**Background**

A sheet-metal job shop cuts steel on one flat-bed laser. Two people now lift raw sheets onto its exchange table and clear the cut ones by hand, and the laser waits for them. The shop needs a gantry that loads and unloads 3,000 x 1,500 mm sheet, between the table and two carts: one for raw stock, one for cut work.

**Goals**

- Carry 500 kg on the head, as a whole sheet or as a cut sheet whose small parts are held by tabs.
- Carry 3 t on each cart.
- Swap a cut sheet for a raw one within 2 minutes, sixty times a day.
- Take one sheet at a time from an oily stack.
- Place raw sheet within 3 mm, time after time.
- Keep hold of the load when the machine is stopped.

**Constraints**

- The table's centre lies 3.2 m from that of the stacks. Its slats run in the direction of travel, at 60 mm pitch, with a gap on the centreline. Their tops are 980 mm above the floor. Both sides of the table are open above 900 mm.
- The machine and everything that it moves stay within 9 x 9 m of floor and 5.5 m of height.
- No post may stand at the front between table and stacks, where the operator works.
- Supply: 400 V three-phase, 16 A; air at 6 bar, 2 m³/min. The control cabinet stands outside the cell's fence and is supplied separately.
- Cutting dust and oil; indoor use.
- Emergency stop on two channels.
- Forty machines a year, at a middle price.
- The maker is a steel fabricator and machine builder. Its stores and saw take section up to 4 m long. Its long-bed mill takes weldments of 7 m. On site, one lift may weigh 1.5 t.

# The design

**What has to be carried**

A sheet of 4.5 m² weighs 35 kg per millimetre of thickness, so 500 kg is a 14 mm sheet and 3 t is a stack 85 mm high. I estimate 1.08 t for ram and head together and 0.45 t for the carriage. With the load, and a little in hand, 2.1 t moves along the beam, or 20.6 kN.

**One beam, one head, two decks**

A portal that travels on floor rails would need a rail along the operator's front. I keep the beam still and let a carriage run on it.

Two stacks side by side would lengthen the machine by at least a deck, 1.66 m. With its forks open at the far end of travel, the machine already takes 8.1 m, so that would break the 9 m limit. Both carts therefore share one track across the beam, and the low one passes under the high one. A second head for cut work would need its own parking place, so one head does both jobs.

The beam is 320 x 320 x 10 box section in S355. I size it as if it spanned the 5,625 mm between the end portals: 20.6 kN at the middle gives 29 kN m, 23 MPa and 1.8 mm of sag. A crosshead of 200 x 200 x 6, taken as pinned over its 3,560 mm, with the whole load at the ram and the beam 441 mm behind it, sees 78 MPa and gives 3.7 mm. The payload is a quarter of the load, so less than 1 mm changes between full and empty; the rest is in the taught positions.

A third support stands behind the beam and reaches forward with a braced arm, which leaves the front open. If it took the whole carriage, its column would see 20.6 kN x 1.78 m / 292 cm³ = 126 MPa. Its arm is springy, so I count its help as reserve. It also brings the cables up near the middle of travel, which keeps their carrier short.

The lift is a rigid ram, 250 x 250 x 10. A hoist on ropes would swing, and a telescope isn't needed: the cables' arch over the ram reaches 4.58 m.

**Holding whole sheet and cut sheet**

Eighteen 140 mm cups hold raw sheet. Each is rated at 920 N at 60 kPa, 16.6 kN in all against 4.9 kN of weight. Sprung stems give 25 mm. To part oily sheets, a cylinder and a bell crank lift one corner cup by 23 mm, air blows in from the sides, a vibrator shakes, and a contact probe checks for a second sheet.

Cups can't hold a sheet full of cuts. Two opposed combs of 25 tines slide under it, in every second gap of the slats. As the combs draw back, 98 N comes to bear near each tine's tip. The worst section, at the inner screw hole in its root, then sees about 70 MPa. Closed, the combs carry the work between their guide blocks, so the arms aren't levered out. As they open, notched strippers hold the work back and four small clamps keep it centred. Each clamp stands over a tine. At 6 bar it would add 295 N there, and that tine would see up to about 280 MPa. Against the yield of S355 that is a factor of only 1.27, and lifting gear usually keeps about two, so a regulator in each valve terminal gives the clamps 3 bar: 148 N each makes 70 x (98 + 148) / 98 = 176 MPa, a factor of 2. Whether they still keep the work centred is to be tested. The strippers slide up 75 mm on posts when they land, so that cups and tines can go lower.

One motor drives both combs. Under each of two bevel gearboxes, a pinion works between two opposed racks, which keeps the combs in step.

**Carts that pass each other**

The decks lie at 464 and 984 mm. The low cart's wheels run at ±782 mm and the high one's at ±892 mm, on two rails on the same 150 mm track beams. That leaves 22 mm on each side between the low deck and the high frame, and 151 mm above the locating pins.

A loaded high cart is about 3.6 t, 8.8 kN a wheel. If the frame rocks onto two wheels, each of a wheel's two 6007 bearings takes 8.8 kN, just inside its static rating of about 10 kN. The left wheels guide and the right ones float, because a welded track's gauge varies.

**What each axis needs and gets**

| Axis | Needs | Gets |
|---|---|---|
| Traverse | 5.3 kN to stop 2.1 t from 0.5 m/s in 50 mm | 7.2 N m x 15 x 0.94 / 37.5 mm = 2.7 kN rated, 6.5 kN peak |
| Lift | 1.58 t x 9.81 = 15.5 kN | 14.3 N m x 60 x 0.94 / 48 mm = 16.8 kN |
| Forks | about 1.4 kN to slide out from under 500 kg and the clamps | 2.4 N m x 50 x 0.9 / 30 mm = 3.6 kN |
| Cart | under 1 kN of rolling resistance | 1.65 kN from two 0.18 kW gearmotors |

The lift has little in hand, so two air cylinders take 5.4 kN off it; its rating doesn't count on them. At rated force its pinion pushes 16.8 / cos 20° = 17.9 kN across the reducer's shaft, which is why I choose a frame 190 reducer rated for 19 kN. Its motor's brake holds 35 N m x 60 / 48 mm = 44 kN.

The carriage hangs on four size 35 blocks. The ram's overhang and the weight together load an upper block with about 13.5 kN, against a rating of 49.5 kN. That gives 50 km x (49.5 / 13.5)³, about 2,500 km. Sixty changes a day use 96 km a year.

If the traverse overruns with its drive cut off, a shock absorber rated for 330 J takes ½ x 2,100 x 0.5² = 263 J.

**Making it forty times a year**

Forty a year doesn't pay for casting patterns. Frames are sawn box section and laser-cut plate, welded and painted. Welding pulls them out of true, so the seats of rails, racks and blocks are milled afterwards, mostly with a lip to lay the part against. The beam is two 3.2 m lengths butt-welded, and its rail pads are milled in line. Covers and decks are laser-cut and folded; wheels, posts and pinions are turned. Rails, racks, reducers, motors, cylinders, cups and ejectors are bought.

**Cables**

A carrier on the beam bends at 75 mm. Its cables are 10 mm thick at most, 7.5 diameters, and its two air tubes 12 mm, which is tight. A second carrier beside the ram feeds the cables and a hose that drop inside it to the head. Each cart has its own chain in a trough.

**Assembly and service**

1. Anchor portals and column, then lay the track and set the carts on it.
2. Lift the beam on, about 0.9 t. Level it on jack screws, shim it and bolt it down. Fit its rails and racks.
3. Build the carriage with the ram inside and screw it to its blocks. Fit the traverse drive and the balance cylinders.
4. Build the head on trestles, about 0.8 t, and bolt it up with eight M16 screws and two dowels.
5. Fit carriers, cables, covers and console.

Jack screws set the traverse and lift pinions in mesh. A pump greases the blocks and racks of both axes; the fork blocks are greased by hand. A hatch opens the hood, which also lifts straight off.

**Check against the brief**

- 500 kg on the head: met by calculation for lifting, with cups at 3.4 times the load and the lift at 15.5 of 16.8 kN, or 10.1 kN with its air cylinders. A cut sheet puts at most 176 MPa in a tine, against a yield of 355. An emergency stop at 2.5 m/s² also pushes the sheet sideways with 1.25 kN; at a friction of 0.1, usual for oily steel, the cups hold only 0.1 x (16.6 - 4.9) = 1.17 kN. So the stop must be gentler or the cups must grip better, and whether an oily sheet then slips is to be tested.
- 3 t on each cart: met for strength, with about 130 MPa in the low deck's side tubes, against a yield of 355. They sag up to 8 mm, which the cups' springs take up.
- Swap within 2 minutes: not shown yet. The moves add up to 95 s, about 112 s with starts and stops. Of that, 23 s is waiting for the high cart to clear, the price of sharing a track. Only 8 s are left for suction, parting and the double-sheet check, so a timed sequence must settle it before release; if it runs over, the carts must go faster.
- Sixty changes a day: met for the traverse guides; the rest to be tested, once the tines' fatigue at their screw holes is worked out.
- One sheet at a time: to be tested on oily stock.
- Placing within 3 mm: to be tested, since portals and beam also tilt a little under load; how far that moves the sheet must be calculated first.
- Holding the load when stopped: met once the head is at rest, while air and 24 V stay on, since the brakes hold and the ejectors keep running. If the air or the 24 V fails, only check valves keep the vacuum, for a time still to be measured, so the fence must keep people out. The combs also close under each raw sheet once it is lifted clear of the stack, to catch it on its way to the table, and open again when the tines lie between the slats. A thin sheet then still hangs up to 15 mm above the slats, so the head must lower it the rest of the way before the cups let go. Closing and opening cost 2 x 800 / 167 = 10 s a change, and whether thin sheet sags into their way, or the tines bend for good when 500 kg drops on them, is to be worked out and then tested.
- Table: met, but with little room. At 394 mm down, the tines lie 6 mm below the slats' tops and the forks' end cheeks 6 mm above them, so this height must be taught with care. The model's own sequence still goes 400 mm down, where the cheeks touch the slats, and must be corrected. The lowest screw heads pass 31 mm above the table's 900 mm sides. Loose parts smaller than the 105 mm gaps between tines would fall through, hence the tabs.
- Floor and height: met, 8.1 x 7.8 m and 4.58 m.
- Open front: met, as the only front legs are those of the end portals, outside table and stacks.
- Supply: air met on an estimate of 1.5 m³/min. An estimated 8 kW draws 11.5 A at a power factor of 1 and 14.4 A at 0.8, which is close to 16 A; to be tested.
- Dust and oil: rail blocks have wipers and wheel bearings are sealed, but the racks lie open; to be tested.
- Two-channel stop: wired for it; to be tested with the cabinet.
- Section up to 4 m, mill of 7 m, lifts of 1.5 t: met, with 3.8 m, 6.4 m and about 0.9 t.
- Middle price: not costed; parts and shop hours must be priced for forty a year before release.

design.py (build123d, millimetres) builds the pieces and their assembly, and ends with product, the parts list, where each made piece names the folder of its shop programs. Part 1 of 5:

FILE: design.py
"""Sheet loading and unloading gantry for 3000 x 1500 sheet: 500 kg on the head, 3 t on each cart."""

import math
from collections import defaultdict
from contextlib import contextmanager
from itertools import accumulate
from types import SimpleNamespace

from build123d import *


# x runs along the beam, y along the track, z up; the origin lies on the floor under the ram.
# A tube is (width, height, wall), a bar (width, height), a gusset (foot, rise, thickness).

# Travel
TRAVERSE = (-3600, 50)  # both carts stand at 0; beyond 50 the room belongs to the fence before the console
LIFT = (-940, 60)
FORK_STROKE = 800
CART_STROKE = 3850
STEM_STROKE, CLAMP_STROKE, STRIPPER_STROKE = 25, 60, 75
X_TRIP, Z_TRIP = 10, 5  # from the end of travel to a limit switch
X_OVERRUN, Z_OVERRUN, FORK_OVERRUN = 80, 30, 6  # from the end of travel to a buffer; the traverse stops in 50, the lift in 10

# Fasteners and shop standards
CLEAR = {4: 4.5, 5: 5.5, 6: 6.6, 8: 9, 10: 11, 12: 13.5, 16: 17.5, 20: 22}
PITCH = {4: 0.7, 5: 0.8, 6: 1, 8: 1.25, 10: 1.5, 12: 1.75, 16: 2, 20: 2.5}
CAP_HEAD = {4: (7, 3), 6: (10, 5), 8: (13, 6), 10: (16, 8), 12: (18, 10), 16: (24, 14)}  # ISO 4762: head, key
BUTTON_HEAD = {5: (9.5, 2.75, 3), 6: (10.5, 3.3, 4)}  # ISO 7380: head, height, key
HEXAGON = {4: (7, 2.8, 3.2), 6: (10, 4, 5.2), 10: (16, 6.4, 8.4), 12: (18, 7.5, 10.8), 16: (24, 10, 14.8), 20: (30, 12.5, 18)}  # flats, head, nut
LOCK_NUT = {10: (16, 8.4, 15, 11.4), 16: (24, 14.8, 22.6, 19.6)}  # ISO 7040: flats, their height, collar, height in all
WASHER = {10: (10.5, 20, 2), 20: (21, 37, 3)}  # ISO 7089: bore, outside, thickness
KEY = {20: (6, 2.8), 25: (8, 3.3), 32: (10, 3.3), 55: (16, 4.3)}  # DIN 6885: width, depth in the hub
G18, G18_PITCH, G18_CORE = 9.73, 0.907, 8.8  # ISO 228 G1/8
FINE = 1.5  # pitch of the fine threads
DOWEL_D, DOWEL_LENGTH, PRESS, SLIP = 16, 40, -0.02, 0.05  # the last two: a reamed hole against its dowel
DOWEL_PRESS, DOWEL_SLIP = DOWEL_D + PRESS, DOWEL_D + SLIP
SEAT_DEEP, PAD_LIP = 2, (6, 4)  # the seats of rails, racks and blocks are milled after welding; lip: width, height
VENT = 5  # lets the air out of a welded hollow
SKIN, CAP_T = 2, 3  # covers; caps on small tubes
EARTH_FLANGE, EARTH_LUG_T, EARTH_BARREL = (14, 3), 1.2, (7.6, 10, 22)  # barrel: diameter, from, to

# Portals and middle column
LEG = (200, 200, 6)
PORTAL_X, COLUMN_X, LEG_Y = (1425, -4200), -1570, 1780
PORTAL_TOP, ARM_TOP, ARM_FRONT = 2300, 2370, 240
FOOT, FOOT_T, ANCHOR_PITCH, ANCHOR_HOLE = 500, 20, 380, 24  # for floor anchors M20
FOOT_GUSSET, GUSSET_OFFSET = (100, 450, 10), 80
KNEE_GUSSET, SADDLE_GUSSET = (390, 220, 10), (70, 225, 10)
GUSSET_SLOT, GUSSET_SLOT_DOWN, KNEE_SLOT_OUT, FACE_SLOT_OUT = (60, 22), 85, 70, 40
FACE_GUSSET, FLANGE_RIB, FLANGE_RIB_Y = (95, 535, 10), (90, 70, 10), (0, 300)
FLANGE_W, FLANGE_Y, FLANGE_T = 400, (-200, 500), 15
FLANGE_BOLT_X, FLANGE_BOLT_Y = 160, (-150, 150, 450)
END_CAP_T = 5
BRACE_ANGLE, BRACE_RUNS, BRACE_W, BRACE_T, BRACE_INSET = 21, (1090, 610), 180, 6, 3
STRUT, STRUT_ANGLE, STRUT_RISE, STRUT_FOOT = (150, 150, 5), 35, 1620, (350, 400)
SADDLE_POST = (250, 160, 8)
SADDLE_L, SADDLE_T, SEAT_T = 500, 20, 25
SADDLE_BOLT_X, SADDLE_BOLT_Y, SADDLE_DOWEL_X = (-220, -160, 160, 220), 115, 190
SADDLE_HOLE, SADDLE_SLOT, SADDLE_JACK_Y, SADDLE_JACK = 26, (26, 16.5), 55, 50  # room for the error of floor and welds; length of a jack screw
SHIM, SHIM_T = (120, 60), 5
HALF_LEG = LEG[0] / 2
CROSSHEAD_Z = PORTAL_TOP - LEG[1]
LEG_TOP = CROSSHEAD_Z - 2 * FLANGE_T
COLUMN_TOP = ARM_TOP - LEG[1]
CROSSHEAD_END = LEG_Y + HALF_LEG - END_CAP_T

# Beam
BEAM, BEAM_FRONT, BEAM_Z = (320, 320, 10), 281, 2640
BEAM_HALF, BEAM_END, BEAM_PLATE_T = 3200, 1770, 10  # two lengths, butt welded
DIAPHRAGM_IN, DIAPHRAGM_HOLE, DIAPHRAGM_PLAY = 120, 160, 3
BEAM_Y, BEAM_BOTTOM, BEAM_TOP = BEAM_FRONT + BEAM[0] / 2, BEAM_Z - BEAM[1] / 2, BEAM_Z + BEAM[1] / 2
BEAM_JOINT = BEAM_END - BEAM_HALF
SADDLE_Z = BEAM_BOTTOM - SEAT_T - SHIM_T - SADDLE_T
X_PAD, X_RAIL_END, X_RAIL_LENGTH = (50, 17), 1580, 2880
X_PADS, X_RACK_PADS = 3, 5  # lengths in a row, milled in line on the welded beam
X_RAIL_Z = (BEAM_Z - 120, BEAM_Z + 120)
X_RACK_PAD, X_RACK_START, X_RACK_BACK = (30, 12), -4000, 552
X_STOP, X_STOP_Y, STRIKER_X = (60, 50, 30), 327, -180
X_CAM, X_CAM_Y = (150, 20, X_STOP[1]), 375  # keeps a limit switch tripped to the end of the buffer's stroke
BUFFER_D, BUFFER_H, BUFFER_STUD = 40, 30, (8, 20)
ABSORBER_D, ABSORBER_L, ABSORBER_STROKE, X_BUFFER_H, BUFFER_Z = 33, 139, 50, 60, 27.5
RISER_X, RISER_HOLE, RISER_SLOT = COLUMN_X - 120, 105, (30, 120)  # where the cables come up

# Ball rails, racks, pinions, reducers and servo motors, to their catalogues
RAIL_35 = SimpleNamespace(w=34, h=29, waist=25, pitch=80, screw=8, bore=14, sink=12, top=48, gap=7.5, wide=100, body=68,
                          flange=18, long=112, steel=80, along=62, across=82, thread=10, deep=18)
RAIL_25 = SimpleNamespace(w=23, h=22, waist=16.6, pitch=60, screw=6, bore=11, sink=9, top=40, gap=5.5, wide=48, body=48,
                          flange=10, long=84, steel=58, along=35, across=35, thread=6, deep=8)
X_RACK = SimpleNamespace(module=3, teeth=440, size=29, hole_y=9, hole_pitch=120, holes=35, sink=9)
Z_RACK = SimpleNamespace(module=4, teeth=102, size=39, hole_y=14, hole_pitch=120, holes=11, sink=13)
FORK_RACK = SimpleNamespace(module=2, teeth=140, size=24, hole_pitch=190, holes=5)
X_PINION = SimpleNamespace(module=3, teeth=25, face=30, hub=56, long=70, bore=32, sink=8, bolt=12)
Z_PINION = SimpleNamespace(module=4, teeth=24, face=40, hub=80, long=88, bore=55, sink=13, bolt=20)
FORK_PINION = SimpleNamespace(module=2, teeth=30, face=24, hub=46, long=67, bore=25, sink=4, bolt=10)
END_WASHER = {10: (34, 3), 12: (44, 4), 20: (66, 5)}  # by its bolt; it clamps a pinion against the shoulder of its shaft
END_BOLT, END_THREAD, END_GAP = {10: 25, 12: 30, 20: 40}, {10: 22, 12: 28, 20: 42}, 1  # threads: DIN 332 DS; gap: from the washer to the shaft
PRESSURE_ANGLE, BACKLASH = 20, 0.06  # backlash in modules
X_MOTOR = SimpleNamespace(frame=130, circle=145, screw=8, pilot=110, shaft=22, out=55, body=130, brake=40, encoder=30)
Z_MOTOR = SimpleNamespace(frame=180, circle=200, screw=12, pilot=114.3, shaft=35, out=79, body=190, brake=60, encoder=40)
FORK_MOTOR = SimpleNamespace(frame=80, circle=90, screw=6, pilot=70, shaft=19, out=35, body=100, brake=35, encoder=28)
MOTOR_FLANGE_T, PLUG, HUB_WALL, HUB_CLAMP_DOWN, SUN_FOOT = 12, 32, 12, 16, 25
X_REDUCER = SimpleNamespace(frame=120, long=130, pilot=110, circle=130, screw=8, pinion=X_PINION, out=82, ratio=15, motor=X_MOTOR,
                            plate=(220, 140), fixing=(92, 50), bolt=10, hold_downs=())
Z_REDUCER = SimpleNamespace(frame=190, long=290, pilot=160, circle=215, screw=12, pinion=Z_PINION, out=100, ratio=60, motor=Z_MOTOR,
                            plate=(290, 196), fixing=(125, 75), bolt=12, hold_downs=((125, 30), (125, -30)))
MOTOR_PLATE_T, MOTOR_PLATE_SHIFT, X_WINDOW, Z_WINDOW = 20, 3, 100, 120  # the plates shift to set the backlash
JACK, JACK_GAP, JACK_Z, JACK_SCREW = (20, 40, 25), 6, 12, 40  # its screw sets a motor plate and takes the thrust of the teeth
SWITCH_D, SWITCH_PITCH, SWITCH_LENGTH, SWITCH_GAP = 18, 1, 65, 4

# Ram
RAM, RAM_FOOT, RAM_TOP = (250, 250, 10), 1775, 4400
HALF_RAM = RAM[0] / 2
RAM_FLANGE, RAM_FLANGE_T, RAM_WINDOW = (520, 248), 20, (170, 150)
RAM_BOLT_X, RAM_BOLT_Y, RAM_DOWEL_X = (-225, -165, 165, 225), 80, 195
Z_PAD, Z_RAIL_X, Z_RAIL_START, Z_RAIL_LENGTH = (40, 22), 100, 2240, 2000
Z_RACK_PAD, Z_RACK_BACK, Z_RACK_START = (30, 10), -62, 2832
RACK_STOP = (30, 30, 25)  # the rack butts against it, and so lifts the ram without friction
RAM_CAP_HOLE, RAM_CAP_HOLE_X = 50, 55
RAM_STOP, RAM_STOP_LENGTH, RAM_STOP_PITCH = (80, 80), 90, 50
ROD_X, ROD_Y = 285, 60
LUG, LUG_T, LUG_Z, LUG_GUSSET, LUG_GUSSET_Y = (205, 96), 15, 1970, (135, 100, 10), 38
CHAIN_ARM, CHAIN_ARM_Z, CHAIN_ARM_END = (50, 80, 6), 4135, 502
CYLINDER = SimpleNamespace(bore=80, wide=94, long=1228, cap=43, screws=72, collar=45, collar_h=34, rod=25, thread=40)  # ISO 15552
JOINT_D, JOINT_H, JOINT_DEEP, THIN_NUT = 60, 70, 25, 10

# Carriage
CARRIAGE_W, CARRIAGE_T, CARRIAGE_Z = 746, 25, (2360, 3245)
CARRIAGE_BACK = BEAM_FRONT - X_PAD[1] - RAIL_35.top + SEAT_DEEP
CARRIAGE_FRONT = CARRIAGE_BACK - CARRIAGE_T
X_BLOCK_X, Z_BLOCK_Z = 260, (2430, 3170)
DECK_Z, DECK_T, DECK_BACK = 2855, 20, 760
DECK_TOP = DECK_Z + DECK_T
RIB_X, RIB_T, RIB, RIB_WINDOW = 325, 12, ((0, 0), (520, 0), (520, 40), (120, 340), (0, 340)), (120, 50)
SHELF, SHELF_T, SHELF_TOP, SHELF_GUSSET, SHELF_GUSSET_X = (160, 193), 20, 3170, (180, 200, 10), 66
X_DRIVE_X, Z_DRIVE_Z = -205, 3020
X_DRIVE_Y = X_RACK_BACK + X_RACK.size - X_RACK.module + X_PINION.module * X_PINION.teeth / 2
Z_DRIVE_X = Z_RACK_BACK + Z_RACK.size - Z_RACK.module + Z_PINION.module * Z_PINION.teeth / 2
SEAT_MARGIN, SEAT_RADIUS = 5, 6.5  # of the pockets that seat blocks and motor plates
CARRIAGE_HOLD_DOWNS = ((345, 2400), (185, 3215))  # for the screws that hold it on the mill, on each side
X_SWITCH_X, Z_SWITCH_X = (-260, -100), -35  # the lift's switches see the ends of its rack
Z_SWITCH_Z = (Z_RACK_START + LIFT[1] + Z_TRIP, Z_RACK_START + round(Z_RACK.teeth * Z_RACK.module * math.pi) + LIFT[0] - Z_TRIP)
PUMP, PUMP_AT, PUMP_SCREWS = (110, 110, 220), (-245, 290), (30, -40)  # greases the blocks and racks of traverse and lift
GREASE_X, GREASE_Z, GREASE_HOLE, GREASE_NOTCH = -157, 3060, 36, (40, 25)  # where its lines pass plate and deck
GREASER_D, GREASER_REACH, GREASER_TAIL, X_GREASER, Z_GREASER = 8, 42, 15, (-80, 588), (-27, 3135)
NIPPLE, NIPPLE_DOWN = (7, 10), 8  # on the end cap of a rail's block
JUNCTION, JUNCTION_AT, JUNCTION_EARS = (170, 230, 150), (220, 445), (40, 129)
JUNCTION_POST = (20, 20, 155)  # the box stands over the carrier's cables, which rise into its floor
JUNCTION_Z = DECK_TOP + JUNCTION_POST[2]
HOUSING_W, HOUSING_FRONT, HOUSING_BEVEL, HOUSING_BOTTOM = 750, -250, 60, 2340
HOUSING_SEAM = CARRIAGE_BACK + 2
HOUSING_NOTCH, HOUSING_NOTCH_DEEP = (-160, -40), 140
HOUSING_SCREW_Z, HOOD_SCREW_Y = (2450, 2800, 3150), (300, 600, 720)
HOOD_BACK, HOOD_SLOPE_Y, HOOD_SLOPE_Z = 910, 790, 3075
FAN, FAN_T, FAN_SCREWS, FAN_AT, GRILLE_RADII = 180, 25, 154, (477, 3100), (18, 31, 44, 57, 70, 83)
HATCH, HATCH_Y, HATCH_LAP, HATCH_SCREWS = (620, 430), 535, (40, 20), (330, 200)  # over the drives, the box and the pump
HOOD_GAP = 4  # round the mast's foot and the buffer, so that the hood lifts straight off
RAM_GAP = 10  # between the housing and what moves through it

# Cable carriers
X_CHAIN = SimpleNamespace(radius=75, high=45, wide=120, wall=1.5, link=67, fixed=3060, moving=1104, tongue=40, hung=False, screws=51)
Z_CHAIN = SimpleNamespace(radius=150, high=40, wide=96, wall=1.5, link=67, fixed=320, moving=870, tongue=0, screws=58)
X_CHAIN_AT = (1480, 470, BEAM_TOP + X_CHAIN.radius + X_CHAIN.high / 2)
Z_CHAIN_AT = (432, 100, 3480)
X_CHAIN_SEAT = (36, BEAM_TOP + 2 * X_CHAIN.radius - DECK_TOP)
X_CHAIN_FIXED_X = X_CHAIN_AT[0] - X_CHAIN.fixed - X_CHAIN.tongue / 2
X_CHAIN_MOVING_X = X_CHAIN_AT[0] - X_CHAIN.moving - X_CHAIN.tongue / 2
X_CHAIN_GUIDE, X_CHAIN_GUIDE_GAP = (X_CHAIN.fixed, 5, 25), 3  # on both sides of the lower run
X_CHAIN_REST, X_CHAIN_REST_X = (120, 40, 3), (-3300, -1760)  # carries the upper run beyond the fixed end
MAST, MAST_AT, MAST_TOP = (100, 50, 3), (250, 245), Z_CHAIN_AT[2] + Z_CHAIN.fixed
MAST_FOOT, MAST_FOOT_T, MAST_SCREW_X, MAST_TAB, MAST_TAB_T = (130, 92), 10, 35, (302, 80), 6
CONNECTOR_BOX, CONNECTOR_Z, CONNECTOR_EARS = (130, 200, 300), 850, 164
GLAND_PITCH = 40
CLEAT_Z, CLEAT_Y, CLEAT_SCREWS = (1350, 1900), (800, 1400), 66
CLEAT_GAP = 110

# Head
ADAPTER_L, ADAPTER_SHOULDER, ADAPTER_END_H, ADAPTER_TOP, ADAPTER_T = 850, 290, 36, 1810, 10
ADAPTER_GAP, ADAPTER_ARCH, ADAPTER_END_T = RAM[0] + 2, (235, 70, 58), 4  # arch: x, width, height
ADAPTER_SEAT_L, ADAPTER_SEAT_T = 540, 25
ADAPTER_FOOT, ADAPTER_FOOT_T, ADAPTER_BOLTS = (260, 360), 12, (25, 160)
HEAD_BEAM, HEAD_BEAM_X, HEAD_BEAM_END, FRAME_Z = (100, 80, 5), 300, 1340, 1620
FRAME_TOP = FRAME_Z + HEAD_BEAM[1]
OUTRIGGER, PIPE_OUTRIGGER, PIPE_OUTRIGGER_END = (80, 80, 4), (80, 80, 6), 1000
GUIDE_Y, GUIDE_W, GUIDE_T, GUIDE_PLATE_L, GUIDE_PAD_X, FORK_BLOCK_X = 1000, 270, 12, 720, (720, 865), (170, 780)
FORK_BLOCK_SEAT = (92, 52)
CUP_BAR, CUP_BAR_END, CUP_BAR_Y, BAR_HOLE_PITCH, BAR_HOLES = (40, 70, 3), 800, (1285, 745, 205), 106, 15
BAR_Z = FRAME_Z - CUP_BAR[1] / 2
CUP_HOLES = ((-5, 0, 5), (-5, 1, 5), (-5, 1, 5))  # by row; the inner rows leave room for the line shaft
EJECTOR_HOLES, VIBRATOR_HOLES, CLAMP_HOLE, PROBE_HOLE = (-2, -1), (2, 3), 7, -4
CUP_D, CUP_H, CUP_LIP_Z, CUP_RIBS = 140, 45, 1390, 12
BRACKET_W, BRACKET_L, BRACKET_LIP, STEM_OUT = 40, 65, (12, 8), 45
STEM_D, STEM_PLAY, STEM_BORE, STEM_THREAD, STEM_ENDS, CUP_THREAD = 20, 0.04, 8, 16, (19, 22), 21
STEM_RELIEF, STEM_PORT = (13.7, 3), (9, 13)  # relief: diameter, width; port: depth of thread and of core
BUSH_D, BUSH_SEAT, BUSH_L, BUSH_FLANGE = 24, 23.97, 25, (30, 3)
SPRING_D, SPRING_WIRE, SPRING_COILS, SPRING_FREE = 29, 2, 12, 140
SLEEVE_D, SLEEVE_WALL = 24, 1.5  # ends the stroke of a stem
STEM_FOOT = CUP_LIP_Z + CUP_H
STEM_LENGTH = FRAME_Z + BRACKET_LIP[1] + BUSH_FLANGE[1] - STEM_FOOT
SPRING_FITTED = FRAME_Z - CUP_BAR[1] - BUSH_FLANGE[1] - STEM_FOOT
ELBOW_H, ELBOW_REACH = 15, 23.5
HOLDER_W, HOLDER_T, HOLDER_Z, HOLDER_LIP, NOSE = 50, 5, 1480, 28, 22  # nose: ISO 6432, M22 x 1.5
HOLDER_REACH, HOLDER_OUT, PAD_H, PAD_THREAD = 100, 75, 22, 12  # each clamp stands over a tine
PEEL_HOLE, PEEL_STROKE, PEEL_ARM, PEEL_OUT, PEEL_T = 5, 50, 100, 30, 10  # the corner cup's hole; the rod pushes a bell crank, whose toe lifts the stem
PEEL_PIVOT, PEEL_TOE_X, PEEL_TOE_R, PEEL_WIDE, PEEL_SLOT = (67, 65), 20, 7, 24, 10.3  # from that hole
PEEL_DISC, PEEL_HUB, PEEL_PIN_HOLES = (64, 6), 24, (5, 24)  # the collar on the stem; holes for a pin spanner: diameter, radius
PEEL_COLLAR, PEEL_JOURNAL, PEEL_PLAY, CLEVIS_L, CLEVIS_THREAD = 30, 16, 0.2, 40, 15
PEEL_HOLDER, PEEL_HOLDER_Y, PEEL_HOLDER_HOLES = ((45, 0), (255, 0), (255, 52)), (-60, 85), (1, 2)  # its holes: counted from the cup's
EJECTOR, TERMINAL, TERMINAL_Z, TERMINAL_SCREW_Y, VALVE_Y = (132, 50, 64), (140, 180, 95), 1600, 70, (45, 75)
PIPE_D, PIPE_WALL, PIPE_X, PIPE_PORT_X, PIPE_CLAMP_X, PIPE_Z = 27, 4, (440, 970), (500, 825), (655, 930), 1725
PIPE_CLAMP_SCREWS, NOZZLE_Y, NOZZLE_SCREWS, NOZZLE_DIP, NOZZLE_H, NOZZLE_FOOT = 20, 100, 25, 45, 55, 12
SHAFT_D, SHAFT_H, COUPLING = 25, 51.5, (45, 75)
GEARBOX, GEARBOX_PILOT, GEARBOX_SCREWS, GEARBOX_OUT, GEARBOX_SIDE, GEARBOX_TOP, FORK_RATIO = 90, 60, 32, 79, 90, 185, 50
PILLOW_PAD, PILLOW_BOLTS = (150, 40, 15), 105  # UCP205
FORK_SWITCH = (75, -40)

# Forks, drawn open
FORK_BEAM, FORK_BEAM_X, FORK_BEAM_Z, FORK_END = (50, 120, 4), 1690, 1440, 1530
TINE_BAR, TINE_COUNT, TINE_PITCH = (60, 15), 25, 120
TINE_BARS = 5  # lengths in a row, slotted in line on the welded fork
TINE_TONGUE, TINE_RUNOUT = (63, 14, 3.5), 10  # milled on a tine's root, whatever the plate's thickness: length, width, height; radius
TINE_SLOT = (TINE_TONGUE[1] + 0.1, 3)  # aims a tine
TINE_TIP, TINE_T, TINE_H, TINE_ROOT_H, TINE_TIP_H, TINE_LEAD, TINE_SCREWS = 845, 15, 25, 35, 10, (30, 6), 15
TINE_BAR_X = FORK_BEAM_X + (TINE_BAR[0] - FORK_BEAM[0]) / 2
TINE_TOP = FORK_BEAM_Z - FORK_BEAM[1] / 2 - TINE_BAR[1] + TINE_SLOT[1]
CHEEK_L, CHEEK_T, CHEEK_HOLES, CHEEK_SLOT = 760, 6, (30, 30, 13), (560, 120, 14)  # holes: first, pitch, count; slot: x, length, width
FORK_ARM, FORK_ARM_X = (60, 60, 8), (-50, 1715)
FORK_RAIL_Z = FRAME_Z - GUIDE_T + SEAT_DEEP - RAIL_25.top
FORK_ARM_Z = FORK_RAIL_Z + SEAT_DEEP - FORK_ARM[1] / 2
FORK_PACKER = (46, 80, FORK_ARM_Z - FORK_ARM[1] / 2 - FORK_BEAM_Z - FORK_BEAM[1] / 2)
FORK_RACK_OUT = FORK_ARM[0] / 2 - SEAT_DEEP
FORK_ARM_Y = FORK_PINION.module * FORK_PINION.teeth / 2 + FORK_RACK.size - FORK_RACK.module + FORK_RACK_OUT
FORK_RAIL_X, FORK_RAIL_LENGTH, FORK_RACK_X, FORK_RACK_Z = 95, 1560, -40, 1541
FORK_STOP, FORK_STOP_X, FORK_STOP_LOW, FORK_STOP_SCREWS = (50, 75, 20), 700, 14, 15  # on the side of an arm, between two buffers
FORK_BUFFER, FORK_BUFFER_STUD, FORK_LUG, FORK_LUG_OUT, FORK_BUFFER_DOWN = (25, 20), (6, 15), (20, 25, 32), 41, 17
STRIPPER_X, STRIPPER_Z, STRIPPER_T, STRIPPER_END, STRIPPER_NOTCH = 795, (1340, 1430), 5, 1500, (32, 32)  # its face stands 50 before the tips of the open tines
STRIPPER_BEAM = (50, 50, 4)  # behind the blade
POST_X = STRIPPER_X + STRIPPER_T + STRIPPER_BEAM[0] / 2
POST_D, POST_SPIGOT, POST_JOURNAL, POST_PLAY, POST_THREAD = 40, 30, 35, 0.1, 30  # a stripper slides up on two of them when it lands on the table's slats
POST_GUIDE, POST_BUSH_D, POST_BUSH_L, POST_BUSH_FLANGE = (60, *OUTRIGGER[:2]), 39, 16, (47, 2)

# Track and carts
TRACK, TRACK_X, TRACK_FRONT = (150, 150, 5), 837, -1880
TRACK_MID = CART_STROKE / 2
TRACK_HALF = TRACK_MID - TRACK_FRONT - END_CAP_T  # two lengths, butt welded
TRACK_PAD, TRACK_PAD_T, TRACK_PAD_Y, TRACK_ANCHOR_X = (230, 150), 10, (400, 1900, 3400), 75  # from the middle of the track
TRACK_TIE, TRACK_TIE_Y, TRACK_TIE_Z = (60, 100, 4), (720, 2160, 3600), 90
TRACK_RAIL, TRACK_RAIL_LENGTH, LOW_GAUGE, HIGH_GAUGE = (20, 15), 3640, 782, 892
TRACK_TOP = TRACK_PAD_T + TRACK[1]
TRAY, TRAY_Y, TRAY_OUT, TRAY_Z = (60, 40, 3), (2600, 5650), 245, TRACK_TIE_Z + TRACK_TIE[1] / 2  # channel; out: from a left rail
TRAY_X = (TRAY_OUT - LOW_GAUGE, -HIGH_GAUGE - TRAY_OUT)  # of the low and the high cart
TRACK_BOX, TRACK_BOX_Y, TRACK_BOX_EARS, TRACK_FEED_Y = (200, 120, 110), 2330, (114, 45), 2520
END_STOP_W, END_STOP_H, END_STOP_T, END_STOP_CHEEK = 130, 140, 10, (130, 140, 10)
WHEEL_D, WHEEL_FLANGE_D, WHEEL_W, WHEEL_HUB, WHEEL_BORE, WHEEL_Y = 125, 141, 38, 43, 20, 1400
GUIDE_GROOVE, FREE_GROOVE = 22, 28  # the left wheels guide; the right ones allow for the gauge of a welded track
BEARING = (35, 62, 14)  # 6007
BEARING_END_ROOM = 0.1  # behind each outer ring, so that the cheeks' bolts don't load the balls
AXLE_Z = TRACK_TOP + TRACK_RAIL[1] + WHEEL_D / 2
WHEEL_SADDLE, WHEEL_BLOCK_L, WHEEL_SCREWS = (40, 30), 170, 65
WHEEL_CHEEK_T, WHEEL_CHEEK_LOW, WHEEL_CHEEK_KNEE = 20, 45, 40
WHEEL_DOWEL, WHEEL_DOWEL_X = (10, 80), 25  # they keep the two bearings in line
CART_PILOT, CART_MOTOR_SCREWS, CART_FLANGE_T = 50, ((-68, 64), (68, 64)), 12  # a gearmotor is screwed on from outside
CART_TERMINALS, CART_TERMINALS_OUT = (120, 210), (100, 140)  # its terminal box: before the axle, and from its flange
CART_Z, PALLET_W, PALLET_L, PALLET_T = 340, 1660, 3100, 4
PALLET_TUBE, PALLET_SIDE_X, PALLET_RIB_Y = (60, 120, 4), 767, (-900, -300, 300, 900)
PALLET_H = PALLET_TUBE[1] + PALLET_T
PALLET_END_Y = (PALLET_L - PALLET_TUBE[0]) / 2
PIN_D, PIN_H, PIN_BASE, PIN_THREAD = 30, 139, (48, PALLET_T), 20  # the base lies flush in the skin
PIN_X, PIN_Y = (-480, 0, 480), (-440, 440)
SILL, HIGH_LEG, HIGH_FRAME, HIGH_FRAME_Z, HIGH_PAD = (80, 80, 4), (100, 80, 4), (80, 100, 4), 750, (120, 60, 10)
HIGH_LEG_Y, HIGH_CROSS_Y = 1490, (-1500, -300, 300, 1500)
CART_CHAIN_Y, CART_CHAIN_SPARE = PALLET_END_Y, 135  # where a cart holds its chain; the straight run left at the end of travel, which lets the cart run on into its buffers
CART_CHAIN_FIXED_Y = CART_CHAIN_Y + CART_STROKE / 2
CART_CHAINS = [SimpleNamespace(radius=75, high=35, wide=50, wall=1.5, link=46, fixed=CART_CHAIN_SPARE + y / 2, moving=CART_CHAIN_SPARE + (CART_STROKE - y) / 2,
                               tongue=40, hung=True, screws=15) for y in (0, CART_STROKE)]
CART_CHAIN = CART_CHAINS[0]
CART_CHAIN_Z = TRAY_Z + TRAY[2] + CART_CHAIN.high / 2 + CART_CHAIN.radius
TOW_BAR, TOW_BAR_X = (60, CART_Z - CART_CHAIN_Z - CART_CHAIN.radius - CART_CHAIN.high / 2), (-30, 270)
HOME_Y = (-WHEEL_Y - 40, CART_STROKE + WHEEL_Y + 40)  # at each end of its travel a switch looks up at a wheel cheek of each cart
HOME_BRACKET, HOME_OUT, HOME_BRACKET_Z = (40, 50, 6), 14, 144
SWITCH_REACH = {"Lift": CARRIAGE_BACK - HALF_RAM - Z_RACK_PAD[1] - Z_RACK.size - SWITCH_GAP, "Traverse": DECK_TOP - BEAM_TOP - X_STOP[1] - SWITCH_GAP,
                "Fork": FRAME_Z - FORK_RACK_Z - FORK_RACK.size - SWITCH_GAP, "Cart": AXLE_Z - WHEEL_CHEEK_LOW - HOME_BRACKET_Z - SWITCH_GAP}

# Console
CONSOLE_AT, CONSOLE_W, CONSOLE_D = (2495, -1060), 600, 540
CONSOLE_TOE = ((0, 90), (80, 150))
CONSOLE_FRONT = ((80, 150), (80, 860), (170, 925), (380, 1390), (CONSOLE_D, 1390), (CONSOLE_D, 1340))
CONSOLE_BASE_T, CONSOLE_LIP = 3, 50
SCREEN, SCREEN_CUTOUT, SCREEN_AT, SCREEN_SCREWS = (400, 270), (370, 240), 300, (150, 128)
BUTTON_HOLE, BUTTON_X, BUTTON_AT = 22.3, (-180, -60, 60, 180), 75  # IEC 60947-5-1
DOOR_SCREW_X, DOOR_SCREW_Z, WELD_NUT_HOLE = 250, (30, 1360), 7  # hole: DIN 929 M5

UP, DOWN, RIGHT, LEFT, BACK, FRONT = (Vector(v) for v in ((0, 0, 1), (0, 0, -1), (1, 0, 0), (-1, 0, 0), (0, 1, 0), (0, -1, 0)))
HALF_TURN = Rot(0, 0, 180)
CUT = Mode.SUBTRACT


# ---------------------------------------------------------------- patterns and features

def at(x=0, y=0, z=0, up=UP, along=None):
    """A place whose z looks along up and whose x looks along along."""
    if along is None:
        along = BACK if abs(up.X) > 0.9 else RIGHT
    return Plane((x, y, z), x_dir=along, z_dir=up).location


def both(size, middle=0):
    return (middle - size, middle + size)


def grid(xs, ys):
    return [(x, y) for x in xs for y in ys]


def square(half, x=0, y=0):
    return grid(both(half, x), both(half, y))


def mirrored(points):
    return [(s * x, y) for x, y in points for s in (-1, 1)]


def row(pitch, count, middle=0):
    return [middle + pitch * (k - (count - 1) / 2) for k in range(count)]


def tan(angle):
    return math.tan(math.radians(angle))


def corner_radius(section):
    return 1.5 * section[2]


def tube(section, start, end):
    """Box section along x."""
    wide, high, wall = section
    with BuildSketch(Plane.YZ.offset(start)) as outline:
        RectangleRounded(wide, high, corner_radius(section))
        RectangleRounded(wide - 2 * wall, high - 2 * wall, corner_radius(section) - wall, mode=CUT)
    extrude(outline.sketch, end - start, dir=RIGHT)


def block(xs, ys, zs, mode=Mode.ADD):
    with Locations((xs[0], ys[0], zs[0])):
        Box(xs[1] - xs[0], ys[1] - ys[0], zs[1] - zs[0], align=Align.MIN, mode=mode)


def disc(d, bottom, top, mode=Mode.ADD):
    with Locations((0, 0, (bottom + top) / 2)):
        Cylinder(d / 2, top - bottom, mode=mode)


def prism(points, bottom, top, mode=Mode.ADD, plane=Plane.XY):
    with BuildSketch(plane.offset(bottom)) as outline:
        Polygon(*points, align=None)
    extrude(outline.sketch, top - bottom, dir=plane.z_dir, mode=mode)


def slab(wide, long, thick, radius=5, x=0, y=0, z=0, mode=Mode.ADD):
    """A rectangle with round corners, standing on z."""
    with BuildSketch(Plane.XY.offset(z)) as outline:
        with Locations((x, y)):
            RectangleRounded(wide, long, radius)
    extrude(outline.sketch, thick, dir=UP, mode=mode)


def turned(profile, mode=Mode.ADD):
    """Revolves (radius, z) points about z."""
    with BuildSketch(Plane.XZ) as outline:
        Polygon(*profile, align=None)
    revolve(outline.sketch, Axis.Z, mode=mode)


def hexagon(flats, bottom, top, mode=Mode.ADD):
    with BuildSketch(Plane.XY.offset(bottom)) as outline:
        RegularPolygon(flats / 2, 6, major_radius=False)
    extrude(outline.sketch, top - bottom, dir=UP, mode=mode)


def holes(d, points, z=0, depth=None):
    """Holes along z."""
    with Locations(*[(x, y, z) for x, y in points]):
        Hole(d / 2, depth)


def side_holes(d, spots, depth=None):
    """Holes along the z of each place."""
    with Locations(*spots):
        Hole(d / 2, depth)


def blind_threads(d, depth, spots):
    """Tapped holes, drilled three pitches deeper than their thread."""
    core, floor = (d - PITCH[d]) / 2, depth + 3 * PITCH[d]
    with BuildPart() as hole:
        turned([(0, 0), (d / 2, 0), (d / 2, -depth), (core, -depth), (core, -floor), (0, -floor - core / tan(59))])
    with Locations(*spots):
        add(hole.part, mode=CUT)


def vent(section, x=0):
    holes(VENT, [(x, 0)], -section[1] / 2, section[2] + 1)


def wall_screws(d, section, spots, across=False):
    """A screw's head passes the near wall of a tube and clamps the far one; the spots lie on the tube's axis and look toward the head."""
    half = section[0 if across else 1] / 2
    with Locations(*spots):
        disc(CAP_HEAD[d][0] + 2, 0, half, CUT)
        disc(CLEAR[d], -half, 0, CUT)


def bend_corners(points, thick, radius):
    """For each corner of a strip: its turn in degrees (+ toward the metal's side) and the set-back of its tangents."""
    ways = [(Vector(b) - Vector(a)).normalized() for a, b in zip(points, points[1:])]
    turns = [math.degrees(math.atan2(a.cross(b).Z, a.dot(b))) for a, b in zip(ways, ways[1:])]
    return ways, [(turn, (radius + thick * (turn > 0)) * tan(abs(turn) / 2)) for turn in turns]


def folded(points, thick, ys):
    """A bent sheet: points (x, z) are the sharp corners of one face, the metal lies to their left, inside radius = thickness."""
    ways, corners = bend_corners(points, thick, thick)
    left = [UP.cross(way) for way in ways]
    with BuildSketch(Plane.XZ.offset(-ys[0])) as section:
        with BuildLine():
            ends = []
            for depth in (0, thick):
                here = first = Vector(points[0]) + left[0] * depth
                for k, (_, back) in enumerate(corners):
                    Line(here, start := Vector(points[k + 1]) - ways[k] * back + left[k] * depth)
                    TangentArc(start, here := Vector(points[k + 1]) + ways[k + 1] * back + left[k + 1] * depth, tangent=ways[k])
                Line(here, last := Vector(points[-1]) + left[-1] * depth)
                ends.append((first, last))
            for a, b in zip(*ends):
                Line(a, b)
        make_face()
    extrude(section.sketch, ys[1] - ys[0], dir=BACK)


def gusset(size):
    """A triangle with blunt tips, and its square corner snipped to clear the weld."""
    foot, rise, thick = size
    prism([(thick, 0), (foot, 0), (foot, thick), (thick, rise), (0, rise), (0, thick)], -thick / 2, thick / 2)


def plain_tube(section, start, end, vented=False):
    with BuildPart() as piece:
        tube(section, start, end)
        if vented:
            vent(section, (start + end) / 2)
    return piece.part


def plain_gusset(size):
    with BuildPart() as piece:
        gusset(size)
    return piece.part


def plain_plate(wide, long, thick):
    with BuildPart() as piece:
        slab(wide, long, thick, 3)
    return piece.part


def tube_cap(section, thick):
    """Half a wall smaller all round, which leaves the corner for the weld."""
    with BuildPart() as cap:
        slab(section[0] - section[2], section[1] - section[2], thick, section[2])
    return cap.part


def tapped_bar(section, length, d, xs):
    with BuildPart() as bar:
        block(both(length / 2), both(section[0] / 2), (0, section[1]))
        holes(d, grid(xs, [0]))
    return bar.part


def seat_pad(section, pitch, count, edge):
    """The seat of a rail or rack, which lies against a lip that stands edge from the line of holes."""
    xs, near = both(pitch * count / 2), -edge - PAD_LIP[0]
    with BuildPart() as pad:
        block(xs, (near, near + section[0]), (0, section[1]))
        block(xs, (near, -edge), (section[1], section[1] + PAD_LIP[1]))
        holes(8, grid(row(pitch, count), [0]))
    return pad.part


def pockets(size, radius, points, z):
    for x, y in points:
        slab(*size, SEAT_DEEP, radius, x, y, z, CUT)


def plain_block(size):
    with BuildPart() as piece:
        block(both(size[0] / 2), both(size[1] / 2), (0, size[2]))
    return piece.part


def rail_holes(rail, length, middle=0):
    return row(rail.pitch, round(length / rail.pitch), middle)


def block_holes(rail, x=0, y=0):
    return grid(both(rail.along / 2, x), both(rail.across / 2, y))


def rack_length(rack):
    return rack.teeth * rack.module * math.pi


def rack_holes(rack, start=0):
    return row(rack.hole_pitch, rack.holes, start + rack_length(rack) / 2)


def flange_holes(unit):
    return square(unit.circle / 2 / math.sqrt(2))


def plate_fixings(reducer, x=0, y=0):
    return grid(both(reducer.fixing[0], x), both(reducer.fixing[1], y))


# ---------------------------------------------------------------- portals and middle column

FLANGE_BOLTS = grid(both(FLANGE_BOLT_X), FLANGE_BOLT_Y)
SADDLE_BOLTS = grid(SADDLE_BOLT_X, both(SADDLE_BOLT_Y))
SADDLE_DOWELS = grid(both(SADDLE_DOWEL_X), [0])
SADDLE_JACKS = grid(both(SADDLE_DOWEL_X), both(SADDLE_JACK_Y))
STRUT_LENGTH = STRUT_RISE / math.cos(math.radians(STRUT_ANGLE))
STRUT_ANCHORS = grid(both(STRUT_FOOT[0] / 2 - 50), both(STRUT_FOOT[1] / 2 - 50))


def make_foot_plate():
    with BuildPart() as plate:
        slab(FOOT, FOOT, FOOT_T, 10)
        holes(ANCHOR_HOLE, [*square(ANCHOR_PITCH / 2), (0, 0)])  # the middle one vents the leg
    return plate.part


def make_leg():
    return plain_tube(LEG, FOOT_T, LEG_TOP)


def make_foot_gusset():
    return plain_gusset(FOOT_GUSSET)


def slotted_gusset(size, out):
    with BuildPart() as plate:
        gusset(size)
        with BuildSketch():
            with Locations((out, GUSSET_SLOT_DOWN)):
                SlotOverall(*GUSSET_SLOT, rotation=90)
        extrude(amount=size[2], both=True, mode=CUT)
    return plate.part


def make_face_gusset():
    return slotted_gusset(FACE_GUSSET, FACE_SLOT_OUT)


def make_knee_gusset():
    return slotted_gusset(KNEE_GUSSET, KNEE_SLOT_OUT)


def make_saddle_gusset():
    return plain_gusset(SADDLE_GUSSET)


def make_portal_flange():
    with BuildPart() as plate:
        slab(FLANGE_W, FLANGE_Y[1] - FLANGE_Y[0], FLANGE_T, y=sum(FLANGE_Y) / 2)
        holes(CLEAR[20], FLANGE_BOLTS)
    return plate.part


def make_flange_rib():
    return plain_gusset(FLANGE_RIB)


def make_crosshead():
    return plain_tube(LEG, -CROSSHEAD_END, CROSSHEAD_END, vented=True)


def make_crosshead_cap():
    return tube_cap(LEG, END_CAP_T)


def make_column():
    with BuildPart() as column:
        tube(LEG, FOOT_T, COLUMN_TOP)
        holes(6, grid((*CLEAT_Z, *both(CONNECTOR_EARS, CONNECTOR_Z)), both(CLEAT_SCREWS)), -HALF_LEG, LEG[2] + 1)
    return column.part


def make_column_arm():
    with BuildPart() as arm:
        tube(LEG, ARM_FRONT, CROSSHEAD_END)
        side_holes(6, [at(y, HALF_LEG, z, BACK) for y, z in grid(CLEAT_Y, both(CLEAT_SCREWS))], LEG[2] + 1)
        vent(LEG, LEG_Y)
    return arm.part


def make_brace_side():
    low, high = BRACE_RUNS
    with BuildPart() as side:
        prism([(high, 0), (low, 0), (0, low * tan(BRACE_ANGLE)), (0, high * tan(BRACE_ANGLE))], -BRACE_T / 2, BRACE_T / 2)
    return side.part


def brace_strip_length(run):
    return round(run / math.cos(math.radians(BRACE_ANGLE))) - 30


def make_brace_bottom():
    return plain_plate(brace_strip_length(BRACE_RUNS[0]), BRACE_W - 2 * BRACE_T, BRACE_T)


def make_brace_top():
    return plain_plate(brace_strip_length(BRACE_RUNS[1]), BRACE_W - 2 * BRACE_T, BRACE_T)


def make_strut():
    with BuildPart() as strut:
        tube(STRUT, -STRUT[0], STRUT_LENGTH + STRUT[0])
        split(bisect_by=Plane((0, 0, 0), z_dir=(1, -tan(STRUT_ANGLE), 0)))
        split(bisect_by=Plane((STRUT_LENGTH, 0, 0), z_dir=(-1, -tan(90 - STRUT_ANGLE), 0)))
    return strut.part


def make_strut_foot():
    with BuildPart() as plate:
        slab(*STRUT_FOOT, FOOT_T, 10)
        holes(ANCHOR_HOLE, [*STRUT_ANCHORS, (0, 0)])
    return plate.part


def make_portal_post():  # carries the beam on the crosshead
    return plain_tube(SADDLE_POST, PORTAL_TOP, SADDLE_Z)


def make_column_post():
    return plain_tube(SADDLE_POST, ARM_TOP, SADDLE_Z)


def saddle_plate(thick, bolt):
    slab(SADDLE_L, BEAM[0] - 20, thick)
    holes(bolt, SADDLE_BOLTS)
    holes(ANCHOR_HOLE, [(0, 0)])  # vent
    slab(*RISER_SLOT, thick, 10, RISER_X - COLUMN_X, X_CHAIN_AT[1] - BEAM_Y, mode=CUT)


def make_saddle_plate():  # the beam has two dowels: one takes the right portal's round hole, the other the left portal's slot
    with BuildPart() as plate:
        saddle_plate(SADDLE_T, SADDLE_HOLE)
        holes(16, SADDLE_JACKS)
        holes(DOWEL_SLIP, SADDLE_DOWELS[1:])
        with BuildSketch():
            with Locations(SADDLE_DOWELS[0]):
                SlotOverall(*SADDLE_SLOT)
        extrude(amount=SADDLE_T, mode=CUT)
    return plate.part


def make_beam_seat():
    with BuildPart() as plate:
        saddle_plate(SEAT_T, 20)
        holes(DOWEL_PRESS, SADDLE_DOWELS)
    return plate.part


def make_shim_pack():  # slips in round two bolts while the beam stands on the jack screws
    with BuildPart() as shim:
        slab(*SHIM, SHIM_T)
        with BuildSketch():
            with Locations(*[(x - SADDLE_DOWEL_X, -SHIM[1] / 2) for x in SADDLE_BOLT_X[2:]]):
                SlotCenterToCenter(SHIM[1], SADDLE_HOLE, rotation=90)
        extrude(amount=SHIM_T, mode=CUT)
    return shim.part


# ---------------------------------------------------------------- beam

X_RACK_MID = X_RACK_START + rack_length(X_RACK) / 2
X_PAD_LENGTH = 2 * X_RAIL_LENGTH / X_PADS
X_RACK_PAD_LENGTH = X_RACK.hole_pitch * X_RACK.holes / X_RACK_PADS


def make_beam_right():
    return plain_tube(BEAM, 0, BEAM_HALF)


def make_beam_left():
    y = X_CHAIN_AT[1] - BEAM_Y
    with BuildPart() as beam:
        tube(BEAM, -BEAM_HALF, 0)
        holes(RISER_HOLE, [(RISER_X - BEAM_JOINT, y)])
        holes(6, grid([X_CHAIN_FIXED_X - BEAM_JOINT], both(X_CHAIN.screws, y)), BEAM[1] / 2, BEAM[2] + 1)
    return beam.part


def make_diaphragm():
    inside = BEAM[0] - 2 * BEAM[2] - DIAPHRAGM_PLAY
    with BuildPart() as plate:
        slab(inside, inside, BEAM_PLATE_T, 10)
        holes(DIAPHRAGM_HOLE, [(0, 0)])
    return plate.part


def make_beam_cap():
    return tube_cap(BEAM, BEAM_PLATE_T)


def make_traverse_pad():
    return seat_pad(X_PAD, RAIL_35.pitch, round(X_PAD_LENGTH / RAIL_35.pitch), RAIL_35.w / 2)


def make_traverse_rack_pad():
    return seat_pad(X_RACK_PAD, X_RACK.hole_pitch, X_RACK.holes // X_RACK_PADS, X_RACK.hole_y)


def make_switch_cam():
    return plain_block(X_CAM)


def make_carrier_guide():
    return plain_block(X_CHAIN_GUIDE)


def make_carrier_rest():
    return plain_tube(X_CHAIN_REST, *X_CHAIN_REST_X)


def make_traverse_stop():
    with BuildPart() as stop:
        block(both(X_STOP[0] / 2), (0, X_STOP[1]), both(X_STOP[2] / 2))
        holes(ABSORBER_D, [(0, BUFFER_Z)])
    return stop.part


def make_striker():
    with BuildPart() as striker:
        block(both(X_STOP[0] / 2), (0, X_STOP[1]), both(X_STOP[2] / 2))
    return striker.part


# ---------------------------------------------------------------- carriage

X_BLOCKS = grid(both(X_BLOCK_X), X_RAIL_Z)
Z_BLOCKS = grid(both(Z_RAIL_X), Z_BLOCK_Z)
X_BLOCK_SCREWS = [p for x, z in X_BLOCKS for p in block_holes(RAIL_35, x, z)]
Z_BLOCK_SCREWS = [(b, a) for x, z in Z_BLOCKS for a, b in block_holes(RAIL_35, z, x)]
JUNCTION_SCREWS = grid(both(JUNCTION_EARS[0], JUNCTION_AT[0]), both(JUNCTION_EARS[1], JUNCTION_AT[1]))
PUMP_HOLES = grid(both(PUMP_SCREWS[0]), PUMP_SCREWS[1:])
HATCH_HOLES = grid(both(HATCH_SCREWS[0]), both(HATCH_SCREWS[1], HATCH_Y))
# Pockets in the carriage's plate, each as its size and its middles: two pairs of blocks on each face, and the lift's motor plate
X_BLOCK_SEATS = ((RAIL_35.long + 2 * SEAT_MARGIN, X_RAIL_Z[1] - X_RAIL_Z[0] + RAIL_35.wide + 2 * SEAT_MARGIN), grid(both(X_BLOCK_X), [BEAM_Z]))
Z_BLOCK_SEATS = ((2 * Z_RAIL_X + RAIL_35.wide + 2 * SEAT_MARGIN, RAIL_35.long + 2 * SEAT_MARGIN), grid([0], Z_BLOCK_Z))
Z_DRIVE_SEAT = ([size + 2 * SEAT_MARGIN for size in Z_REDUCER.plate], [(Z_DRIVE_X, Z_DRIVE_Z)])
BALANCE_PORT_Z = SHELF_TOP + CYLINDER.cap / 2
X_CHAIN_TOP_Z = X_CHAIN_AT[2] + X_CHAIN.radius
HOOD = ((HOOD_BACK, DECK_Z), (HOOD_BACK, HOOD_SLOPE_Z), (HOOD_SLOPE_Y, CARRIAGE_Z[1]), (HOUSING_SEAM + 2, CARRIAGE_Z[1]))
HOUSING = ((-HOUSING_W / 2, HOUSING_SEAM), (-HOUSING_W / 2, HOUSING_FRONT + HOUSING_BEVEL), (HOUSING_BEVEL - HOUSING_W / 2, HOUSING_FRONT),
           (HOUSING_W / 2 - HOUSING_BEVEL, HOUSING_FRONT), (HOUSING_W / 2, HOUSING_FRONT + HOUSING_BEVEL), (HOUSING_W / 2, HOUSING_SEAM))


def make_carriage_plate():  # its y is the height above the floor
    middle = CARRIAGE_T / 2
    with BuildPart() as plate:
        block(both(CARRIAGE_W / 2), CARRIAGE_Z, (0, CARRIAGE_T))
        holes(CLEAR[RAIL_35.thread], X_BLOCK_SCREWS + Z_BLOCK_SCREWS)
        for (size, points), z in ((X_BLOCK_SEATS, 0), (Z_DRIVE_SEAT, 0), (Z_BLOCK_SEATS, CARRIAGE_T - SEAT_DEEP)):
            pockets(size, SEAT_RADIUS, points, z)
        holes(Z_WINDOW, [(Z_DRIVE_X, Z_DRIVE_Z)])
        holes(GREASE_HOLE, [(GREASE_X, GREASE_Z)])
        holes(GREASER_D, [Z_GREASER])
        holes(CLEAR[8], mirrored(CARRIAGE_HOLD_DOWNS))
        holes(Z_REDUCER.bolt, plate_fixings(Z_REDUCER, Z_DRIVE_X, Z_DRIVE_Z))
        holes(SWITCH_D, grid([Z_SWITCH_X], Z_SWITCH_Z))
        holes(30, grid(both(ROD_X), [BALANCE_PORT_Z]))  # hoses to the balance cylinders
        blind_threads(6, 14, [at(s * CARRIAGE_W / 2, z, middle, RIGHT * s) for s, z in grid((-1, 1), HOUSING_SCREW_Z)])
        blind_threads(8, 24, [at(0, CARRIAGE_Z[0], middle, FRONT), at(0, CARRIAGE_Z[1], middle, BACK)])
        blind_threads(10, 20, [at(x, CARRIAGE_Z[1], middle, BACK) for x in both(MAST_SCREW_X, MAST_AT[0])])
    return plate.part

def make_carriage_deck():
    with BuildPart() as deck:
        block(both(CARRIAGE_W / 2), (CARRIAGE_BACK, DECK_BACK), (0, DECK_T))
        holes(X_WINDOW, [(X_DRIVE_X, X_DRIVE_Y)])
        holes(X_REDUCER.bolt, plate_fixings(X_REDUCER, X_DRIVE_X, X_DRIVE_Y))
        holes(SWITCH_D, grid(X_SWITCH_X, [X_CAM_Y]))
        holes(GREASER_D, [X_GREASER])
        holes(CLEAR[8], [(PUMP_AT[0] + x, PUMP_AT[1] + y) for x, y in PUMP_HOLES])
        slab(GREASE_NOTCH[0], 2 * GREASE_NOTCH[1], DECK_T, 5, GREASE_X, CARRIAGE_BACK, mode=CUT)
        slab(130, 300, DECK_T, 30, Z_DRIVE_X, 560, mode=CUT)  # cooling air for the lift motor
        blind_threads(6, 14, [at(s * CARRIAGE_W / 2, y, DECK_T / 2, RIGHT * s) for s, y in grid((-1, 1), HOOD_SCREW_Y)])
    return deck.part


def make_carriage_rib():
    with BuildPart() as rib:
        prism([(0, RIB_T), (RIB_T, 0), *RIB[1:]], -RIB_T / 2, RIB_T / 2)
        slab(*RIB_WINDOW, RIB_T, 10, X_CHAIN_AT[1] - CARRIAGE_BACK, X_CHAIN_TOP_Z - DECK_TOP, -RIB_T / 2, CUT)
    return rib.part


def make_cylinder_shelf():
    with BuildPart() as shelf:
        block(both(SHELF[0] / 2), (CARRIAGE_FRONT - ROD_Y - SHELF[1], CARRIAGE_FRONT - ROD_Y), (0, SHELF_T))
        holes(CYLINDER.collar + 1, [(0, 0)])
        holes(CLEAR[10], square(CYLINDER.screws / 2))
    return shelf.part


def make_shelf_gusset():
    return plain_gusset(SHELF_GUSSET)


def make_carrier_seat():
    with BuildPart() as seat:
        block(both(X_CHAIN.wide / 2 + 3), both(X_CHAIN_SEAT[0] / 2), (0, X_CHAIN_SEAT[1]))
        blind_threads(6, 12, [at(x, 0, X_CHAIN_SEAT[1]) for x in both(X_CHAIN.screws)])
    return seat.part


def make_junction_post():
    with BuildPart() as post:
        add(plain_block(JUNCTION_POST))
        blind_threads(6, 16, [at(z=JUNCTION_POST[2])])
    return post.part


def make_jack_block():
    with BuildPart() as jack:
        add(plain_block(JACK))
        side_holes(10, [at(z=JACK_Z, up=RIGHT)])
    return jack.part


def motor_plate(reducer):
    """The reducer is screwed to it from the pinion's side; the slots set the backlash."""
    with BuildPart() as plate:
        slab(*reducer.plate, MOTOR_PLATE_T)
        holes(reducer.pilot + 0.04, [(0, 0)])
        if reducer.hold_downs:  # it is too wide for a vise
            holes(CLEAR[8], mirrored(reducer.hold_downs))
        with Locations(*[at(x, y, 0, DOWN) for x, y in flange_holes(reducer)]):
            CounterBoreHole(CLEAR[reducer.screw] / 2, CAP_HEAD[reducer.screw][0] / 2 + 1, reducer.screw + 1)
        with BuildSketch():
            with Locations(*plate_fixings(reducer)):
                SlotCenterToCenter(2 * MOTOR_PLATE_SHIFT, CLEAR[reducer.bolt], rotation=90 * (reducer is X_REDUCER))
        extrude(amount=MOTOR_PLATE_T, mode=CUT)
    return plate.part


def make_traverse_motor_plate():
    return motor_plate(X_REDUCER)


def make_lift_motor_plate():
    return motor_plate(Z_REDUCER)


def pinion(gear):
    """Involute teeth, one of them on x; keyway on x; the end washer lies sunk in the toothed end."""
    pitch = gear.module * gear.teeth / 2
    base, root, tip = pitch * math.cos(math.radians(PRESSURE_ANGLE)), pitch - 1.25 * gear.module, pitch + gear.module
    low = root + gear.module / 2

    def flank(radius, side):
        roll = math.acos(min(base / radius, 1))
        angle = (math.pi - 2 * BACKLASH) / 2 / gear.teeth + tan(PRESSURE_ANGLE) - math.radians(PRESSURE_ANGLE) - math.tan(roll) + roll
        return Vector(radius * math.cos(angle), side * radius * math.sin(angle))

    def root_fillet(side):
        """As the hob leaves it."""
        foot = flank(low, side).normalized()
        return [foot.rotate(Axis.Z, side * math.degrees(out * gear.module / root)) * (root + up * gear.module) for out, up in ((0.13, 0.135), (0.42, -0.002))]

    radii = [low + (tip - low) * (k / 5) ** 1.5 for k in range(6)]
    wide, deep = KEY[gear.bore]
    with BuildPart() as wheel:
        with BuildSketch():
            with BuildLine() as tooth:
                Spline(*[flank(r, 1) for r in radii])
                Spline(*[flank(r, -1) for r in radii])
                RadiusArc(flank(tip, 1), flank(tip, -1), tip)
                for side in (1, -1):
                    ThreePointArc(flank(low, side), *root_fillet(side))
                Line(root_fillet(1)[1], root_fillet(-1)[1])
            with PolarLocations(0, gear.teeth):
                add(Face(tooth.wire()))
            Circle(root)
        extrude(amount=gear.face)
        disc(gear.hub, gear.face, gear.long)
        disc(gear.bore + 0.02, 0, gear.long, CUT)
        disc(END_WASHER[gear.bolt][0] + 2, 0, gear.sink, CUT)
        with BuildSketch(Plane.XZ):
            for z, way in ((gear.sink, 1), (gear.long, -1)):  # lead-in at both ends of the bore
                Polygon((0, z), (gear.bore / 2 + 0.8, z), (0, z + way * (gear.bore / 2 + 0.8)), align=None)
        revolve(axis=Axis.Z, mode=CUT)
        block((0, gear.bore / 2 + deep), both(wide / 2), (0, gear.long), CUT)
    return wheel.part


def make_traverse_pinion():
    return pinion(X_PINION)


def make_lift_pinion():
    return pinion(Z_PINION)


def make_fork_pinion():
    return pinion(FORK_PINION)


def make_end_washer(bolt):
    with BuildPart() as washer:
        disc(END_WASHER[bolt][0], 0, END_WASHER[bolt][1])
        holes(CLEAR[bolt], [(0, 0)])
    return washer.part


def make_housing_front():  # its y runs down from the top
    with BuildPart() as front:
        folded(HOUSING, SKIN, (0, CARRIAGE_Z[1] - HOUSING_BOTTOM))
        block((0, HOUSING_W), (0, HOUSING_NOTCH_DEEP), HOUSING_NOTCH, CUT)  # the carrier arm comes down into it
        side_holes(CLEAR[6], [at(0, CARRIAGE_Z[1] - z, CARRIAGE_BACK - CARRIAGE_T / 2, RIGHT) for z in HOUSING_SCREW_Z])
    return front.part


def housing_panel():
    """Fills the folded front; the ram's slot is open to the rear, so that the housing comes off forward."""
    side, front, rear = CARRIAGE_W / 2, HOUSING_FRONT + SKIN, CARRIAGE_FRONT - 2
    prism([(-side, rear), (-side, front + HOUSING_BEVEL), (HOUSING_BEVEL - side, front), (side - HOUSING_BEVEL, front),
           (side, front + HOUSING_BEVEL), (side, rear)], 0, SKIN)
    block(both(HALF_RAM + RAM_GAP), (-HALF_RAM - RAM_GAP, rear), (0, SKIN), CUT)


def housing_slots(half, xs):
    for x in xs:
        block(both(half, x), (ROD_Y - half, CARRIAGE_BACK), (0, SKIN), CUT)


def make_housing_floor():
    with BuildPart() as floor:
        housing_panel()
        housing_slots(CYLINDER.rod / 2 + RAM_GAP, both(ROD_X))
    return floor.part


def make_housing_lid():
    with BuildPart() as lid:
        housing_panel()
        housing_slots(CYLINDER.wide / 2 + 5, [-ROD_X])
        block((0, HOUSING_W), (HOUSING_NOTCH[0], CARRIAGE_BACK), (0, SKIN), CUT)
    return lid.part


def make_housing_lid_corner():
    with BuildPart() as lid:
        block((HALF_RAM + RAM_GAP, CARRIAGE_W / 2), (HOUSING_NOTCH[1], CARRIAGE_FRONT - 2), (0, SKIN))
        housing_slots(CYLINDER.wide / 2 + 5, [ROD_X])
    return lid.part


def make_hood_roof():  # its y runs to the left
    top, foot = both(10, CARRIAGE_Z[1]), CARRIAGE_FRONT + MAST_FOOT[1]
    with BuildPart() as roof:
        folded(HOOD, SKIN, both(CARRIAGE_W / 2))
        block((0, foot + HOOD_GAP), both(MAST_FOOT[0] / 2 + HOOD_GAP, -MAST_AT[0]), top, CUT)
        block((0, CARRIAGE_BACK + (BUFFER_D - CARRIAGE_T) / 2 + HOOD_GAP), both(BUFFER_D / 2 + HOOD_GAP), top, CUT)
        slab(*HATCH[::-1], top[1] - top[0], 20, HATCH_Y, z=top[0], mode=CUT)
        holes(WELD_NUT_HOLE, [(y, x) for x, y in HATCH_HOLES], CARRIAGE_Z[1], 10)
    return roof.part


def make_hood_hatch():
    with BuildPart() as hatch:
        slab(HATCH[0] + 2 * HATCH_LAP[0], HATCH[1] + 2 * HATCH_LAP[1], SKIN, 10, y=HATCH_Y)
        holes(CLEAR[5], HATCH_HOLES)
    return hatch.part


def hood_side():
    prism([*HOOD, (HOOD[-1][0], DECK_Z)], 0, SKIN)
    holes(CLEAR[6], grid(HOOD_SCREW_Y, [DECK_Z + DECK_T / 2]))


def make_hood_left():
    with BuildPart() as side:
        hood_side()
        with BuildSketch():
            with Locations(*grid([X_DRIVE_Y], row(20, 7, FAN_AT[1]))):
                SlotOverall(160, 8)  # air outlet
        extrude(amount=SKIN, mode=CUT)
    return side.part
